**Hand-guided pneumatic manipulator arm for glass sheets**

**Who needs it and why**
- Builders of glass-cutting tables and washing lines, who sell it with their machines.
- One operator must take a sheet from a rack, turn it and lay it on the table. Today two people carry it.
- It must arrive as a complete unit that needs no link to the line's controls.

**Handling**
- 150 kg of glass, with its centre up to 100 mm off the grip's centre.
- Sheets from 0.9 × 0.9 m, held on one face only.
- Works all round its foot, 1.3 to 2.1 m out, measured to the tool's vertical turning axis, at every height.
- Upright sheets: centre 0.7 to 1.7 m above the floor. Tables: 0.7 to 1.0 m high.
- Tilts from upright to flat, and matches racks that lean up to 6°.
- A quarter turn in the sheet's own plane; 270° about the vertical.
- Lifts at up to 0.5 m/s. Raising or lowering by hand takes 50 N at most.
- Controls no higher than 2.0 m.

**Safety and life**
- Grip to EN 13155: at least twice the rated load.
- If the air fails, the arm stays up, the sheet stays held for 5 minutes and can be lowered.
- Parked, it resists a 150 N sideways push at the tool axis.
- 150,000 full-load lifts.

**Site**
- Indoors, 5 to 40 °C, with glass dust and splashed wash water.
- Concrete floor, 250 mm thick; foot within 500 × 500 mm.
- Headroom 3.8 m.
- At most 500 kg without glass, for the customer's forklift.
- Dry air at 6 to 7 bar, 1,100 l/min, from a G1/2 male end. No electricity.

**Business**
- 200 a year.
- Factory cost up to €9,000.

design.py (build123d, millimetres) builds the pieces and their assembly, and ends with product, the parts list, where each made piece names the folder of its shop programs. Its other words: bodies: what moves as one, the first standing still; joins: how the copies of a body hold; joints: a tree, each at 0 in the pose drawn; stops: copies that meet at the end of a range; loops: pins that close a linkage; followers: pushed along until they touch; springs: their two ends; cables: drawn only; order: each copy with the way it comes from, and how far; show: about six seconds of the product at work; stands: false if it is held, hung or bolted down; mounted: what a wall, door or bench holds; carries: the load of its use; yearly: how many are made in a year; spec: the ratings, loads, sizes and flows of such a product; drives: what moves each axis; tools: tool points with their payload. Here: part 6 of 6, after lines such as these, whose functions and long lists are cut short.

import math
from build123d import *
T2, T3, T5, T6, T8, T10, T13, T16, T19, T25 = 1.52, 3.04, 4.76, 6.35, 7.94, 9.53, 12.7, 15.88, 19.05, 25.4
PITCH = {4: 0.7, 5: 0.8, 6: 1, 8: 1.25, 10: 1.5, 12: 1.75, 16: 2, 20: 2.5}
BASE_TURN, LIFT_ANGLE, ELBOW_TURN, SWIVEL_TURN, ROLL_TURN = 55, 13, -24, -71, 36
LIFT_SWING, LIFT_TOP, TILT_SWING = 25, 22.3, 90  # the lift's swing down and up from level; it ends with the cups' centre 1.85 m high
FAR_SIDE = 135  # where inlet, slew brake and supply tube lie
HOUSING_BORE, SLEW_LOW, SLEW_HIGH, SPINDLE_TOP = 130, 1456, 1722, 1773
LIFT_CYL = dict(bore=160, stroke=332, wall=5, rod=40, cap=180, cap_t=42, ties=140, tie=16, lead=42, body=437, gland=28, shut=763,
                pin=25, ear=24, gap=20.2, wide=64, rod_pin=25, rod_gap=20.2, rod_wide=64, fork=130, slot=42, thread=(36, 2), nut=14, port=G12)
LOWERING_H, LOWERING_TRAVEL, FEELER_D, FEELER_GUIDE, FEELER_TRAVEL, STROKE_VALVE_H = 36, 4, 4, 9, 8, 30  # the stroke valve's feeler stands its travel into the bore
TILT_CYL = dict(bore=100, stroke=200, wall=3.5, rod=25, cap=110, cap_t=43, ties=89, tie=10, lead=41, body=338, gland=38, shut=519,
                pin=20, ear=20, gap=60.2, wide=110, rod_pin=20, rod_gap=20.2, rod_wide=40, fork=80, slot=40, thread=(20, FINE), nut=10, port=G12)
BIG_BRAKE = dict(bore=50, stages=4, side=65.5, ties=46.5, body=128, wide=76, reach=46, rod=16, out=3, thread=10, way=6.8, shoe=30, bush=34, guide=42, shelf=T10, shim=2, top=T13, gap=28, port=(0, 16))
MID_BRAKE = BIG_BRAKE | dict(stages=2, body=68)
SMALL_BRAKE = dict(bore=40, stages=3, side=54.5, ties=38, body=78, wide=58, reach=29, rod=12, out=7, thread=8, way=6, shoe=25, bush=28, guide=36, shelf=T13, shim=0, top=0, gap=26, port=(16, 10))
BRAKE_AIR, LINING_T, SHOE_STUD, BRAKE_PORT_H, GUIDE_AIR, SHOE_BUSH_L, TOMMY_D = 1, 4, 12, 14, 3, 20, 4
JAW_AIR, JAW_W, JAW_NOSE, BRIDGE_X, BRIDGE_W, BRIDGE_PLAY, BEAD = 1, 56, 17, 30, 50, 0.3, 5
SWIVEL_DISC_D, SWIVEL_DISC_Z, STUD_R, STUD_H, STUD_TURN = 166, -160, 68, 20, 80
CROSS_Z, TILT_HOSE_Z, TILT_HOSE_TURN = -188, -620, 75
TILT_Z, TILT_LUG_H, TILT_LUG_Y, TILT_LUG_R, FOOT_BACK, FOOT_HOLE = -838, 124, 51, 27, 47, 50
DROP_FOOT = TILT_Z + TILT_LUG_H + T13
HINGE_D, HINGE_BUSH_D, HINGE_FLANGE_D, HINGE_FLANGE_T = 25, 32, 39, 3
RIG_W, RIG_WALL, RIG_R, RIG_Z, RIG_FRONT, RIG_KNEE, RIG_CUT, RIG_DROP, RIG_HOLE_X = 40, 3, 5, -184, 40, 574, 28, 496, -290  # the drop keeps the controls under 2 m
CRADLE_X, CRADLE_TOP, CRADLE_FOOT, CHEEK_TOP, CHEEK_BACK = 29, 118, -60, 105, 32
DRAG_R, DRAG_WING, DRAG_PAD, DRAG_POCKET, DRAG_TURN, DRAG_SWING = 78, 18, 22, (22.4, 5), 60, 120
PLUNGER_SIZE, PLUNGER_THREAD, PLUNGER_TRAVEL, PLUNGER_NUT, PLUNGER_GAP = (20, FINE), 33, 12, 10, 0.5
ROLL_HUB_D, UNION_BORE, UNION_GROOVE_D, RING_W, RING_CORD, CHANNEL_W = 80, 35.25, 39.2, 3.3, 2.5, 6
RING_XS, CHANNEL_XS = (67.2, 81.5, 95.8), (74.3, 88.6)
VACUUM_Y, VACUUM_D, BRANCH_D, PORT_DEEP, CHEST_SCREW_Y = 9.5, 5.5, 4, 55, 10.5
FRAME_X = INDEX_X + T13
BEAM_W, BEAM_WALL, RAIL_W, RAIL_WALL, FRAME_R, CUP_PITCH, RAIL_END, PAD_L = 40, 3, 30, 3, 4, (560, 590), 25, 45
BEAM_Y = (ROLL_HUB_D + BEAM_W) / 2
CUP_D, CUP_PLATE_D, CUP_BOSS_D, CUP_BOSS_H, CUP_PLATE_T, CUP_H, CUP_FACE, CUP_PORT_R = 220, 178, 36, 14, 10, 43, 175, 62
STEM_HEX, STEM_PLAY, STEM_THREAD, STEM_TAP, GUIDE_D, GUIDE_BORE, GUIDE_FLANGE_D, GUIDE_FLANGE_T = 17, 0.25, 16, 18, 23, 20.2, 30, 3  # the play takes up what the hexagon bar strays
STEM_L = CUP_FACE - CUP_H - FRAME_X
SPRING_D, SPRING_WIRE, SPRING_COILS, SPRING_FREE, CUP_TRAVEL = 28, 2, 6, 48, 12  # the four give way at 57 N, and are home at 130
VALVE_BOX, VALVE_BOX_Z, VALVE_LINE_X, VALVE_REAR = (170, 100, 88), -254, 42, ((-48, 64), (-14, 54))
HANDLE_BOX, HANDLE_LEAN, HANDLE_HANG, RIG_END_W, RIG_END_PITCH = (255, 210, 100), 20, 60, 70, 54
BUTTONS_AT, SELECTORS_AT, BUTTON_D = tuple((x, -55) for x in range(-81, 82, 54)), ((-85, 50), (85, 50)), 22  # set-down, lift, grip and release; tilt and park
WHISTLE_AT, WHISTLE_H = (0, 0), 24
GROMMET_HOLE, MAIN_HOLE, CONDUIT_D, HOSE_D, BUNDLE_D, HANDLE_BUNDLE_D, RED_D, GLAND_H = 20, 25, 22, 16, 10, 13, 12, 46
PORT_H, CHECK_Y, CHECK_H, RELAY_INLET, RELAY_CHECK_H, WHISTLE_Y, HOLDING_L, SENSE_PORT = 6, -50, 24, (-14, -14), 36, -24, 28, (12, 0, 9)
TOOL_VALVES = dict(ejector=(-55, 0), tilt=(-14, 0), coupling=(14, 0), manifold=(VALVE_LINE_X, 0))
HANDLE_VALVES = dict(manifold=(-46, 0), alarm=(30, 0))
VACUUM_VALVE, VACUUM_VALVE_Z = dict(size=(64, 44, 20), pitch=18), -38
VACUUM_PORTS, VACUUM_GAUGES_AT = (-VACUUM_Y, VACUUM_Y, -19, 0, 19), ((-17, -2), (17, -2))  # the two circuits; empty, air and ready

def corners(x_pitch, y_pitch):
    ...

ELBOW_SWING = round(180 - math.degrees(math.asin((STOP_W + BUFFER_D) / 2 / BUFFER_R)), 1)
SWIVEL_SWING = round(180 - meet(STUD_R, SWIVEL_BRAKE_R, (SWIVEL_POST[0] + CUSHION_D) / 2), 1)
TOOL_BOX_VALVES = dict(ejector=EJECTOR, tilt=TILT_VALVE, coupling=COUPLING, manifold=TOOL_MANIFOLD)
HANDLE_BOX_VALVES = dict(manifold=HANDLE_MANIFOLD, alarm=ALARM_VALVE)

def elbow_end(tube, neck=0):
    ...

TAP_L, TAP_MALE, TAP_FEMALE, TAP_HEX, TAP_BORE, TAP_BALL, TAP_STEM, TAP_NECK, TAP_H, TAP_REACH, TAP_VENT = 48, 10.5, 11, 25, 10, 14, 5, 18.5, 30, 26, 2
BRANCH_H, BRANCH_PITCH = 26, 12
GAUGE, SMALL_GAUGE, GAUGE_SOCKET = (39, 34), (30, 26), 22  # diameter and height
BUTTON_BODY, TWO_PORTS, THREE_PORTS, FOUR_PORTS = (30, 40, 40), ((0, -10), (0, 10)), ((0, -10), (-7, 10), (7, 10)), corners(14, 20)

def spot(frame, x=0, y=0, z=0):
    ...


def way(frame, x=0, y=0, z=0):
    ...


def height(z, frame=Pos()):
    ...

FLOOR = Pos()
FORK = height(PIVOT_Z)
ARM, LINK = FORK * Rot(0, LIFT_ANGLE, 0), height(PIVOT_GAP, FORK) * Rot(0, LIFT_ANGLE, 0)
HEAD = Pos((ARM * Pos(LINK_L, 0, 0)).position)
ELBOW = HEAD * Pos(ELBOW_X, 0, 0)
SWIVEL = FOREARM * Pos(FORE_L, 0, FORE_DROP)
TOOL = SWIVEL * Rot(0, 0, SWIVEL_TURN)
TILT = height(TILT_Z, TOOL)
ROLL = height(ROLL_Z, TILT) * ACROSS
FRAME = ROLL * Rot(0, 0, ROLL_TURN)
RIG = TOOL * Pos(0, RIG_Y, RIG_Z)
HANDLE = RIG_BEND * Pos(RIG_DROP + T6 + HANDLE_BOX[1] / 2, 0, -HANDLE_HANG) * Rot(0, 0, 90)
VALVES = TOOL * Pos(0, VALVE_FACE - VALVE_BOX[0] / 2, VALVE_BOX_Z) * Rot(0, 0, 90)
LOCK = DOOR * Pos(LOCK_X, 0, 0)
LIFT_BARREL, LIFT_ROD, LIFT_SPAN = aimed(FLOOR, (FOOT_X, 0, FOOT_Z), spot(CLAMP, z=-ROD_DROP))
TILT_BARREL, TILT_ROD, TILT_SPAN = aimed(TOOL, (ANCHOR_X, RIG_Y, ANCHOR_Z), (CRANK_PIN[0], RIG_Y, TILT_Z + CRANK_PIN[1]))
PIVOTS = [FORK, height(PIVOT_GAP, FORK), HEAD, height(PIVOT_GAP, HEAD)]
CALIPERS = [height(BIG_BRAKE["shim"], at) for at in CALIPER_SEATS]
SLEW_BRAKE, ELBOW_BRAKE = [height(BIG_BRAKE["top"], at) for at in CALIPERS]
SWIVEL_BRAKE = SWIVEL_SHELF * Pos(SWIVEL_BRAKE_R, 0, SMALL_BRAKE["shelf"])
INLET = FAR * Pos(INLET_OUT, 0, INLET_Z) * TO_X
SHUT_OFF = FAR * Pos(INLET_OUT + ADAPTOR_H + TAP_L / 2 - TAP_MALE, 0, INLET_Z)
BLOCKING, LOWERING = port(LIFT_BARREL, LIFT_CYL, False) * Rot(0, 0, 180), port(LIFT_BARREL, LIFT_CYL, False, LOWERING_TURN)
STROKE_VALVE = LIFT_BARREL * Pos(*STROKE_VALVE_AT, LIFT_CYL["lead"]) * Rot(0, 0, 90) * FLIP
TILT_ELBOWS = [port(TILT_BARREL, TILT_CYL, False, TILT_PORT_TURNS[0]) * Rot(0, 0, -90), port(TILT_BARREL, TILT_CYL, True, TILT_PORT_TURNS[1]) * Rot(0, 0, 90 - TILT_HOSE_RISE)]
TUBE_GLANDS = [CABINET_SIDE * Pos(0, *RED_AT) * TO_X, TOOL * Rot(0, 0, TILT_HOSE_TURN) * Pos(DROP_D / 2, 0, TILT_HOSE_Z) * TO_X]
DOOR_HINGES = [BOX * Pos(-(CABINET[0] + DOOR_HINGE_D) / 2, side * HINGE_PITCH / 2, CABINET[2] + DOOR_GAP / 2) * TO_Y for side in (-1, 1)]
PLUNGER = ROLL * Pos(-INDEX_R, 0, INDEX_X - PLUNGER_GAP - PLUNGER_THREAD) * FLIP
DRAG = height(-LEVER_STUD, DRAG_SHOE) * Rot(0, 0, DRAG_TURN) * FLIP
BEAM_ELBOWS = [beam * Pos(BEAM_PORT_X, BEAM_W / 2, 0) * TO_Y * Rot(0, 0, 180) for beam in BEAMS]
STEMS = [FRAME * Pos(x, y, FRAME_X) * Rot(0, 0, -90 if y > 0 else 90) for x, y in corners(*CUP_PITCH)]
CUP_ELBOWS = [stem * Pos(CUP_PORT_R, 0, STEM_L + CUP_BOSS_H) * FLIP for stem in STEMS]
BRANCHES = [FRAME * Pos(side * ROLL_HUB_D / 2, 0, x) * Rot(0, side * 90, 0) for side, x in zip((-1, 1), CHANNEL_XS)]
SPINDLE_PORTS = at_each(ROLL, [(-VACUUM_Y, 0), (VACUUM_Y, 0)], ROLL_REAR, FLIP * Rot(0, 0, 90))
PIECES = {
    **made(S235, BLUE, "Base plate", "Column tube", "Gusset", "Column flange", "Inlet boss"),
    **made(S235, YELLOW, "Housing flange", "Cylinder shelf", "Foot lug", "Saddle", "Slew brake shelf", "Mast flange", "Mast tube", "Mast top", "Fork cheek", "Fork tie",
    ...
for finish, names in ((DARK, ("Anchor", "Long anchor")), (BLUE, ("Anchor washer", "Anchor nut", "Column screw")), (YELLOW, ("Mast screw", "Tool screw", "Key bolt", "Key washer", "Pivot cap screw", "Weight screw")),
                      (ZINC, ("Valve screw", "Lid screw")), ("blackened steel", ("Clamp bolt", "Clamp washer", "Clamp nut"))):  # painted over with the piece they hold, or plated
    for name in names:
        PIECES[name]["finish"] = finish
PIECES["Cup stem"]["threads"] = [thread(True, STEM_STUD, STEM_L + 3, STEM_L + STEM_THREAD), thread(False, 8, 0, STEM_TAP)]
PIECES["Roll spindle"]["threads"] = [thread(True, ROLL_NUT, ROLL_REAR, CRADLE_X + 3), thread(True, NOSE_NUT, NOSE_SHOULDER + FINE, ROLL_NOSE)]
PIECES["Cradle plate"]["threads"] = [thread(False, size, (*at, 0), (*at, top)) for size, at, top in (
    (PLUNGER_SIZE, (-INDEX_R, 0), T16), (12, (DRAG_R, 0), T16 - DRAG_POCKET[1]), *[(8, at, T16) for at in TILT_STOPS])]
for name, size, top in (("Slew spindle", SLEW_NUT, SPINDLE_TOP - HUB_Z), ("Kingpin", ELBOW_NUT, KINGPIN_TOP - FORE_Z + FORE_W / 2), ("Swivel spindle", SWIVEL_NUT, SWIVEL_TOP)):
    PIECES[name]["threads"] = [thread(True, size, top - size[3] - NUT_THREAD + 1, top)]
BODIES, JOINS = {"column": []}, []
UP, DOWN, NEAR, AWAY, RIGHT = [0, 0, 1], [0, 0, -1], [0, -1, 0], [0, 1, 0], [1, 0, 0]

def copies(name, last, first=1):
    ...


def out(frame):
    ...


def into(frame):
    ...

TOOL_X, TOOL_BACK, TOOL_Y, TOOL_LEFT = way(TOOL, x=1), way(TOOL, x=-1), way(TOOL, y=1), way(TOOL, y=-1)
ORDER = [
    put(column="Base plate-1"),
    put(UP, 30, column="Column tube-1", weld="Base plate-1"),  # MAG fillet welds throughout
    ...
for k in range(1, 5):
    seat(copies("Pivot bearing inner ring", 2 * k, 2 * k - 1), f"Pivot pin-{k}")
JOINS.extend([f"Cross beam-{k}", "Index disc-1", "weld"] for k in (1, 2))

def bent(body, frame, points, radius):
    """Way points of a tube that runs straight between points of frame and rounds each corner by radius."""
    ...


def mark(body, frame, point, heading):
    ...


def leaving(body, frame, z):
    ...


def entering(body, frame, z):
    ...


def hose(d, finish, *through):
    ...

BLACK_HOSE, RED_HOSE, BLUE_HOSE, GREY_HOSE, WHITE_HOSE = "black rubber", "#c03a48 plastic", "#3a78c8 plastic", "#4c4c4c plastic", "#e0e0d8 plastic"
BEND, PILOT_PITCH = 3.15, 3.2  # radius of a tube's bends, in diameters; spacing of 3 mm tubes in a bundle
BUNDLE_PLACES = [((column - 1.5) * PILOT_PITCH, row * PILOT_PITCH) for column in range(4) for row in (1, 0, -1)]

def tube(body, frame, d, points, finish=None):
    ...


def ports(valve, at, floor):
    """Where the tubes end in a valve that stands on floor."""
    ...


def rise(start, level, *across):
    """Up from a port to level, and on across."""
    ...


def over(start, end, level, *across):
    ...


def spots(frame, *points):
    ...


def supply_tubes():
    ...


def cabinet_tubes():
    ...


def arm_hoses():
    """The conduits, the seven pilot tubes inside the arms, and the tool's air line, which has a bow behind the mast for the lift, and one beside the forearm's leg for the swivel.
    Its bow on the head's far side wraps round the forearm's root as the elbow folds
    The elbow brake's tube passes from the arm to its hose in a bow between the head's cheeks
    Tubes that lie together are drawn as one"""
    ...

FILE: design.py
def tool_tubes():
    ejector, tilt, coupling, manifold = [ports(valve, TOOL_VALVES[name], T2) for name, valve in TOOL_BOX_VALVES.items()]
    (x, z), (tilt_x, tilt_z), cross, wall = *VALVE_REAR, CROSS_Z - VALVE_BOX_Z, VALVE_BOX[0] / 2

    def to_handle(k):
        column, row = BUNDLE_PLACES[k]
        return [(x + column, y, z + row) for y in (VALVE_BOX[1] / 2 - 10, VALVE_BOX[1] / 2)]

    def down_the_tube(inside, side, dz, y, end):
        """Out of the valve box, through the cross hole, and down the drop tube."""
        return spots(VALVES, *inside, (wall - 20, side, cross + dz)) + spots(TOOL, (-side, y, CROSS_Z + dz), (-side, y, end))

    def past_the_hinge(d, run, y, *last):
        """Out of the drop tube's foot, and in a loop to the cradle."""
        return hose(d, BLUE_HOSE if d > 4 else WHITE_HOSE, *bent("drop tube", FLOOR, run, BEND * d), mark("drop tube", TOOL, (-48, y, TILT_Z + 92), (-1, 0, -0.3)),
                    mark("drop tube", TOOL, (-80, y, TILT_Z + 62), DOWN), *last)

    runs = [(4, over(manifold[1], ejector[0], 64, (-4, -2))), (4, over(manifold[2], tilt[0], 48, (21, -27)))]
    # The arm's five signals end in the coupling, where the tool is unplugged
    runs += [(3, rise(source, level) + [(wall - dx, 2 * k - 4, cross + 5 + k % 2 * PILOT_PITCH) for dx in (26, 16)]) for k, (source, level) in enumerate(zip(coupling[5:], (71, 65, 67, 60, 67)))]
    # The handle's bundle: grip, release and grip-off; the two tilt pilots and the handle's air; lift, set-down, free and the release button's air
    runs += [(3, rise(source, level, *across) + to_handle(k)) for k, source, level, *across in (
        (0, ejector[1], 42), (1, ejector[2], 56, (-64, 31)), (2, ejector[3], 42), (4, tilt[2], 48, (-35, 9)), (5, tilt[3], 45, (-25, 16)), (6, manifold[3], 65, (-14, 33)),
        (7, coupling[1], 48), (8, coupling[2], 43), (10, coupling[3], 55), (11, coupling[4], 52))]
    tubes = [tube("drop tube", VALVES, d, points) for d, points in runs]
    # Each vacuum circuit goes to its holding valve, and is read behind it
    block_x, block_z = CRADLE_X - VACUUM_VALVE["size"][2] / 2, VACUUM_VALVE_Z + VACUUM_VALVE["size"][1] / 2 - 6
    for inside, side, y, at in zip((rise(ejector[4], 60, (-15, -21)), rise(ejector[5], 62, (10, 16))), (-7.5, 7.5), VACUUM_PORTS, SPINDLE_PORTS):
        tubes += [past_the_hinge(6, down_the_tube(inside, side, -1, y, DROP_FOOT - 4), y, mark("cradle", TILT, (-54, y, 44), (1, 0, 0.3)),
                                 entering("cradle", at, HOLDING_L + 2), entering("cradle", at, HOLDING_L - 8)),
                  tube("cradle", FLOOR, 3, spots(at, *[(SENSE_PORT[0] + dx, 0, SENSE_PORT[2]) for dx in (-5, 12)]) + spots(TILT, (block_x, y, HINGE_D / 2), (block_x, y, block_z)))]
    # The vacuum valve's empty signal to the coupling, its air, and its ready signal to the handle
    signals = ((rise(coupling[0], 53, (41, -31)), -6, -7.5), (rise(manifold[4], 40), 6, -7.5), (to_handle(9)[::-1] + [(-23, 38, 81)], 7, 7))
    for (inside, side, dz), y in zip(signals, VACUUM_PORTS[2:]):
        tubes.append(past_the_hinge(3, down_the_tube(inside, side, dz, y, DROP_FOOT - 4), y,
                                    *bent("cradle", TILT, [(-54, y, 38), (block_x, y, 26), (block_x, y, block_z)], BEND * 3)))
    gland, upper, lower = TUBE_GLANDS[1], *TILT_ELBOWS
    mouth = elbow_end(6)
    tubes += [
        tube("drop tube", FLOOR, 6, down_the_tube(rise(tilt[1], 58, (42, -1)), 0, -7.5, -2, TILT_HOSE_Z) + spots(gland, (0, 0, 10))),
        hose(12, BLACK_HOSE, leaving("drop tube", gland, GLAND_H / 3 - 5), mark("drop tube", TOOL, (19, 112, TILT_HOSE_Z + 22), (-0.25, 0.7, 0.7)),
             mark("tilt barrel", TOOL, (-26, 131, TILT_HOSE_Z + 66), (-0.95, 0, 0.25)), mark("tilt barrel", lower, (mouth[0] + 0.5, 0, mouth[2]), (-1, 0, 0))),
        hose(6, BLUE_HOSE, *bent("drop tube", VALVES, rise(tilt[4], tilt_z, (tilt_x, VALVE_BOX[1] / 2 + 6)), BEND * 6),
             mark("drop tube", TOOL, (-84, -112, -234), (0.15, 0.8, -0.6)), mark("drop tube", TOOL, (-66, -36, -280), (0, 1, 0)), mark("tilt barrel", upper, (mouth[0] - 6, 0, mouth[2]), (-1, 0, 0))),
        tube("drop tube", FLOOR, HANDLE_BUNDLE_D, spots(VALVES, (x, VALVE_BOX[1] / 2, z), (x, 130, z)) + spots(RIG, (RIG_HOLE_X + 2.5, -90, 0), (RIG_HOLE_X + 2.5, 10, 0), (-RIG_KNEE, 0, 0))
             + spots(HANDLE, (0, HANDLE_BOX[1] / 2 - 14, HANDLE_HANG))),
    ]
    return tubes


def handle_tubes():
    manifold, (air, sound, alarm, to_park, grip_off, ready) = [ports(valve, HANDLE_VALVES[name], T2 + T5) for name, valve in HANDLE_BOX_VALVES.items()]
    down, lift, grip, release, tilt, park = [[(x + dx, y + dy, HANDLE_BOX[2] - BUTTON_BODY[2] + 4) for dx, dy in mouths]
                                             for (x, y), mouths in zip(BUTTONS_AT + SELECTORS_AT, [TWO_PORTS] * 4 + [THREE_PORTS, FOUR_PORTS])]
    whistle, top = (*WHISTLE_AT, HANDLE_BOX[2] - GAUGE_SOCKET + 4), HANDLE_BOX[1] / 2 - 14
    runs = [over(manifold[0], down[0], 48), over(manifold[1], grip[0], 45), over(manifold[2], air, 40), over(manifold[3], tilt[0], 42),
            over(sound, park[0], 42), over(to_park, park[2], 51), over(park[3], lift[0], 52), over(alarm, whistle, 71, (35, 13), (44, -20))]
    sources = ((tilt[1], 51), (tilt[2], 51, (-54, 61)), (manifold[4], 38), (down[1], 52), (lift[1], 52), (grip_off, 37), (grip[1], 48, (20, 9)), (release[1], 47, (22, 50)),
               (ready, 40, (31, 49)), (release[0], 52), (park[1], 51))
    runs += [rise(*source) + [(x, y, HANDLE_HANG + z) for y in (top - 14, top)] for (x, z), source in zip(BUNDLE_PLACES, sources)]
    return [tube("drop tube", HANDLE, 3, points) for points in runs]


def cup_hoses():
    """Each circuit has two cups that lie diagonally, so that either one holds the sheet about its middle, and one cross beam with its tank as its reserve."""
    hoses, front, mouth = [], FRAME_X + RAIL_W + 5, elbow_end(8)
    for (x, y), elbow in zip(corners(*CUP_PITCH), CUP_ELBOWS):
        side = 1 if x * y > 0 else -1
        lane, z = math.copysign(BRANCH_PITCH, y), CHANNEL_XS[side > 0]
        run = [(side * (ROLL_HUB_D / 2 + BRANCH_H - 8), lane, z), (side * 100, lane, z)]
        if y > 0:
            run += [(side * 170, 34, front), (x, 34, front), (x, 110, front)]
        else:
            level = front + 10 * (side > 0)
            run += [(side * 150, lane, level), (side * 190, lane, level), (side * 190, -BEAM_Y, level), (x, -BEAM_Y, level), (x, -110, level)]
        hoses.append(hose(8, GREY_HOSE, *bent("frame", FRAME, run, BEND * 8), *[mark("cups", elbow, (mouth[0] + dx, 0, mouth[2]), (-1, 0, 0)) for dx in (4, -8)]))
    for branch, elbow in zip(BRANCHES[::-1], BEAM_ELBOWS):
        run = spots(branch, (0, 0, BRANCH_H - 8), (0, 0, BRANCH_H + 60)) + spots(elbow, *[(mouth[0] + dx, 0, mouth[2]) for dx in (20, -8)])
        hoses.append(tube("frame", FLOOR, 8, run, GREY_HOSE))
    return hoses


def hinge(name, on, moves, frame, axis, span=None, **words):
    return {"name": name, "type": "hinge", "on": on, "moves": moves, "at": spot(frame), "axis": axis, **({"range": span} if span else {}), **words}


def slide(name, on, moves, frame, axis, span, **words):
    return {"name": name, "type": "slide", "on": on, "moves": moves, "at": spot(frame), "axis": axis, "range": span, **words}


def stroke(c, span):
    return [round(c["shut"] - span, 2), round(c["shut"] + c["stroke"] - span, 2)]


LIFT_RANGE = [LIFT_ANGLE - LIFT_SWING, LIFT_ANGLE + LIFT_TOP]
ELBOW_RANGE = [-ELBOW_SWING - ELBOW_TURN, ELBOW_SWING - ELBOW_TURN]
SWIVEL_MIDDLE = FAR_SIDE - 180 - SWIVEL_TURN - STUD_TURN
SWIVEL_RANGE = [SWIVEL_MIDDLE - SWIVEL_SWING, SWIVEL_MIDDLE + SWIVEL_SWING]
BRAKES = [("Slew", "slew caliper", SLEW_BRAKE, BIG_BRAKE, "Big lining-1"), ("Elbow", "elbow caliper", ELBOW_BRAKE, MID_BRAKE, "Big lining-2"), ("Swivel", "forearm", SWIVEL_BRAKE, SMALL_BRAKE, "Small lining-1")]


def push(bore_d, bar):
    """A piston's force in newtons."""
    return round(math.pi * bore_d ** 2 / 4 * bar / 10)


def squeeze(brake, bar):
    """A brake cylinder's force in newtons; the rod passes through all pistons but the top one."""
    return brake["stages"] * push(brake["bore"], bar) - (brake["stages"] - 1) * push(brake["rod"], bar)


def torque(c, pivot, rod, bar):
    """A cylinder's torque about a pivot, in newton metres, as it stands."""
    reach = rod.position - pivot.position
    return round(push(c["bore"], bar) * abs(reach.cross(Vector(out(rod))).dot(Vector(way(pivot, y=1)))) / 1000)


product = {
    "name": "Pneumatic glass handling manipulator, 150 kg",
    "yearly": 200,
    "pieces": PIECES,
    "bodies": BODIES,
    "joins": JOINS,
    "joints": [
        hinge("air", "column", "air handle", SHUT_OFF, DOWN, [0, 90]),
        hinge("slew", "column", "mast", height(SLEW_LOW), UP),
        hinge("lift", "mast", "lower arm", FORK, NEAR, LIFT_RANGE),
        hinge("link", "mast", "upper link", LINK, NEAR),
        hinge("head", "lower arm", "head", HEAD, NEAR),
        hinge("lift cylinder swing", "mast", "lift barrel", LIFT_BARREL, NEAR),
        slide("lift stroke", "lift barrel", "lift rod", LIFT_ROD, out(LIFT_BARREL), stroke(LIFT_CYL, LIFT_SPAN)),
        slide("feeler", "lift barrel", "feeler", STROKE_VALVE, out(STROKE_VALVE), [0, FEELER_TRAVEL]),
        slide("lowering", "lift barrel", "lowering button", LOWERING, into(LOWERING), [0, LOWERING_TRAVEL]),
        hinge("elbow", "head", "forearm", ELBOW, UP, ELBOW_RANGE),
        hinge("swivel", "forearm", "drop tube", SWIVEL, UP, SWIVEL_RANGE),
        hinge("tilt", "drop tube", "cradle", TILT, TOOL_Y, [0, TILT_SWING]),
        hinge("tilt cylinder swing", "drop tube", "tilt barrel", TILT_BARREL, TOOL_Y),
        slide("tilt stroke", "tilt barrel", "tilt rod", TILT_ROD, out(TILT_BARREL), stroke(TILT_CYL, TILT_SPAN)),
        slide("index", "cradle", "index pin", PLUNGER, TOOL_BACK, [0, PLUNGER_TRAVEL]),
        hinge("roll", "cradle", "frame", ROLL, TOOL_X, after={"index": PLUNGER_TRAVEL}, holds_by=["Plunger pin-1", "Index disc-1"]),
        slide("cup float", "frame", "cups", STEMS[0], TOOL_BACK, [0, CUP_TRAVEL]),
        {"name": "drag", "type": "screw", "on": "cradle", "moves": "drag", "at": spot(DRAG), "axis": TOOL_X, "pitch": PITCH[12], "range": [-DRAG_SWING, 0]},
        *[slide(f"{name} caliper", on, f"{name} caliper", at, UP, [0, JAW_AIR], holds_by="load") for name, on, at in zip(("slew", "elbow"), ("mast", "head"), CALIPERS)],
        *[slide(f"{name.lower()} brake", on, f"{name.lower()} brake", frame, DOWN, [0, BRAKE_AIR]) for name, on, frame, *_ in BRAKES],
        hinge("lock", "door", "lock", LOCK, NEAR, [0, 90]),
        hinge("door", "mast", "door", DOOR_HINGES[0], DOWN, [0, 180], after={"lock": 90}),
    ],
    "loops": [{"between": ["upper link", "head"], "at": spot(PIVOTS[3]), "axis": NEAR},
              {"between": ["lift rod", "lower arm"], "at": spot(LIFT_ROD), "axis": NEAR},
              {"between": ["tilt rod", "cradle"], "at": spot(TILT_ROD), "axis": TOOL_Y}],
    "followers": [{"joint": "feeler", "between": ["Stroke feeler-1", "Lift cylinder rod-1"], "toward": -1}],
    "stops": [*[{"joint": "elbow", "at": end, "between": ["Elbow buffer-1", "Elbow stop-1"]} for end in ELBOW_RANGE],
              *[{"joint": "tilt", "at": end, "between": [f"Tilt stop-{k}", "Tilt lug-2"]} for k, end in ((2, 0), (4, TILT_SWING))],
              {"joint": "drag", "at": 0, "between": ["Drag screw-1", "Drag shoe-1"]},
              *[stop for k, name in enumerate(("Slew", "Elbow"), 1) for stop in (
                  {"joint": f"{name.lower()} caliper", "at": 0, "between": [f"Caliper top-{k}", f"Caliper shim-{k}"]},
                  {"joint": f"{name.lower()} caliper", "at": JAW_AIR, "between": [f"Big lining-{k + 2}", f"{name} disc-1"]})],
              *[{"joint": "swivel", "at": end, "between": ["Swivel post-1", "Swivel buffer-1"]} for end in SWIVEL_RANGE],
              *[{"joint": f"{name.lower()} brake", "at": BRAKE_AIR, "between": [lining, f"{name} disc-1"]} for name, *_, lining in BRAKES],
              {"joint": "cup float", "at": 0, "between": ["Stem washer-1", "Rail-1"]}, {"joint": "cup float", "at": CUP_TRAVEL, "between": ["Cup-1", "Cup guide-1"]}],
    "springs": [{"copy": f"Cup spring-{k}", "from": ["frame", spot(stem, z=RAIL_W + GUIDE_FLANGE_T)], "to": ["cups", spot(stem, z=STEM_L)]} for k, stem in enumerate(STEMS, 1)],
    # Rated at 6 bar, peak at 7 bar. 150 kg take 5.1 bar, which balances them within 25 N over the lift's range; the lift ends on its cylinder's cushions
    # The tilt gives 479 N m upright, 659 half way and 449 flat; 150 kg that lie 110 mm off centre ask 287, 388 and 262. A sheet is taken with the cradle pressed on its stop
    "drives": [*[{"joint": name.lower(), "by": [f"{name} cylinder barrel-1", f"{name} cylinder rod-1"], "rated": torque(c, pivot, rod, 6), "peak": torque(c, pivot, rod, 7), "speed": 18}
                 for name, c, pivot, rod in (("Lift", LIFT_CYL, FORK, LIFT_ROD), ("Tilt", TILT_CYL, TILT, TILT_ROD))],
               *[{"joint": f"{name.lower()} brake", "by": [f"{name} brake cylinder-1", f"{name} brake piston-1"], "rated": squeeze(brake, 6), "peak": squeeze(brake, 7), "speed": 20}
                 for name, _, _, brake, _ in BRAKES]],
    "carries": [{"on": copies("Cup", 4), "newtons": 1470}],
    "tools": [{"on": "Roll hub-1", "at": spot(FRAME, z=CUP_FACE), "payload_kg": 150}],

    # No electrics: the one supply is dry air, 6 to 7 bar, about 100 l a cycle and 920 l/min while 150 kg rise at full speed. It comes through the venting shut-off valve, the
    # rotary joint and 16 mm tube to the filter regulator, and loses 0.35 bar on the way at that flow. Three non-return valves part it: one to the relay; one to the reservoir,
    # for regulators, brakes and the cabinet's button and whistle; one to the receiver in the mast, for the tool's 8 mm line. Signals act by pressure: a lost one lowers and frees nothing.
    #   lift: relay valve, 12 mm red tube, blocking valve. The relay copies the load valve's pilot reservoir, which the upper gauge shows; it never falls under the empty regulator's pressure.
    #   weighing: while a button is held, and for 2 s after that or after parking, the weighing valve joins that reservoir to the cylinder's line. Lift fills both with 150 l/min and
    #     set-down bleeds both, so the pressure goes only as far as the load asks, and the arm then creeps at 80 mm/s. What is kept is the load's own pressure, whatever it weighs.
    #     The second regulator caps it at 5.3 bar against overload.
    #   cups: twin ejector, 6 mm tubes, holding valves in the roll spindle, chest, hub, cross beams and their tanks (2.2 l a circuit), 8 mm hoses. A cut tube leaves its cups their vacuum.
    #   vacuum valve: it and the two gauges read the cups' side of the holding valves. Both circuits past minus 70 kPa send ready; both under minus 5, where the cups carry nothing, send empty.
    #   alarm valve: with grip on and no ready it sounds the handle's whistle and takes the air from the brake selector: lift and brakes lock, and only set-down lowers the sheet.
    #   park: the brake selector's free signal lifts the three brakes (brake valve, one 4 mm tube to each) and opens the blocking valve; so does set-down, through the shuttle valve.
    #     Its second pole passes ready to the lift button, which is thus dead while the arm is parked.
    #   set-down: one button on the handle, and one on the cabinet, 1.55 m over the floor, which brings the arm down when the handle is out of reach.
    #   lost sheet: as the tool passes 0.6 m/s upward, the blocking valve's check cuts the feed and the rise valve shuts the rod side; the arm stops on that air within 0.5 m.
    #     Empty opens the load selector, and the relay lets the cylinder down to the empty pressure. That air too must pass the blocking valve, so a parked arm stays.
    #   release: set-down feeds the pressure valve, which reads the cylinder's line and is open only just over the empty pressure. Its air passes the stroke valve, which the piston
    #     shuts near its cap, so an arm on its lower stop doesn't count as a sheet that rests. Only then has the release button air, for the other hand.
    #   tilt: tool manifold, tilt valve, 6 mm tubes, two speed valves; the rod side gets 3 bar. The handle's tilt selector pilots either end; let go, the tilt stays.
    # Under 5.2 bar the supply valve cuts the free signal and sounds the cabinet's whistle: the blocking valve shuts and the brakes close. Ejectors, set-down and the vacuum alarm
    # keep their air; if the supply is gone, the receiver's 4.4 l serve them, the last 4 bar for signals and whistle alone. With no air at all, the lowering valve on the cylinder
    # lets the sheet down at 50 mm/s; from minus 70 kPa, a leak of 0.1 l/min a circuit leaves 2.1 times the load held after 5 minutes.
    "cables": supply_tubes() + cabinet_tubes() + arm_hoses() + tool_tubes() + handle_tubes() + cup_hoses(),
    "order": ORDER,
    "show": [{"move": {"lift": 25}, "seconds": 1.2}, {"move": {"slew": 35, "elbow": 50, "swivel": 60}, "seconds": 1.6},
             {"move": {"index": PLUNGER_TRAVEL}, "seconds": 0.2}, {"move": {"roll": -ROLL_TURN}, "seconds": 0.8}, {"move": {"index": 0}, "seconds": 0.2},
             {"move": {"tilt": TILT_SWING}, "seconds": 1.4}, {"move": {"lift": 4}, "seconds": 1}],
    "stands": False,
    "mounted": ["Base plate-1", "Long anchor-1", *copies("Anchor", 3)],
    "spec": {"grams": 445000 + PIECES["Glass sheet"]["grams"],
             "loads": [{"in": "Vacuum chest-1", "bar": 1}, {"in": "Chest lid-1", "bar": 1}],  # it presses from outside, here and in the two vacuum ways
             "flows": [*[{"of": "air", "bar": 1, "in": spot(inlet, z=12), "out": spot(outlet, z=2), "bore": BRANCH_D - 1} for inlet, outlet in zip(SPINDLE_PORTS, BRANCHES)],
                       {"of": "air", "bar": 7, "in": spot(SHUT_OFF, x=TAP_L / 2 - 2), "out": spot(INLET, z=-10), "open": {"air": 0}, "shut": {"air": 90}, "bore": TAP_BORE - 1}]},
}
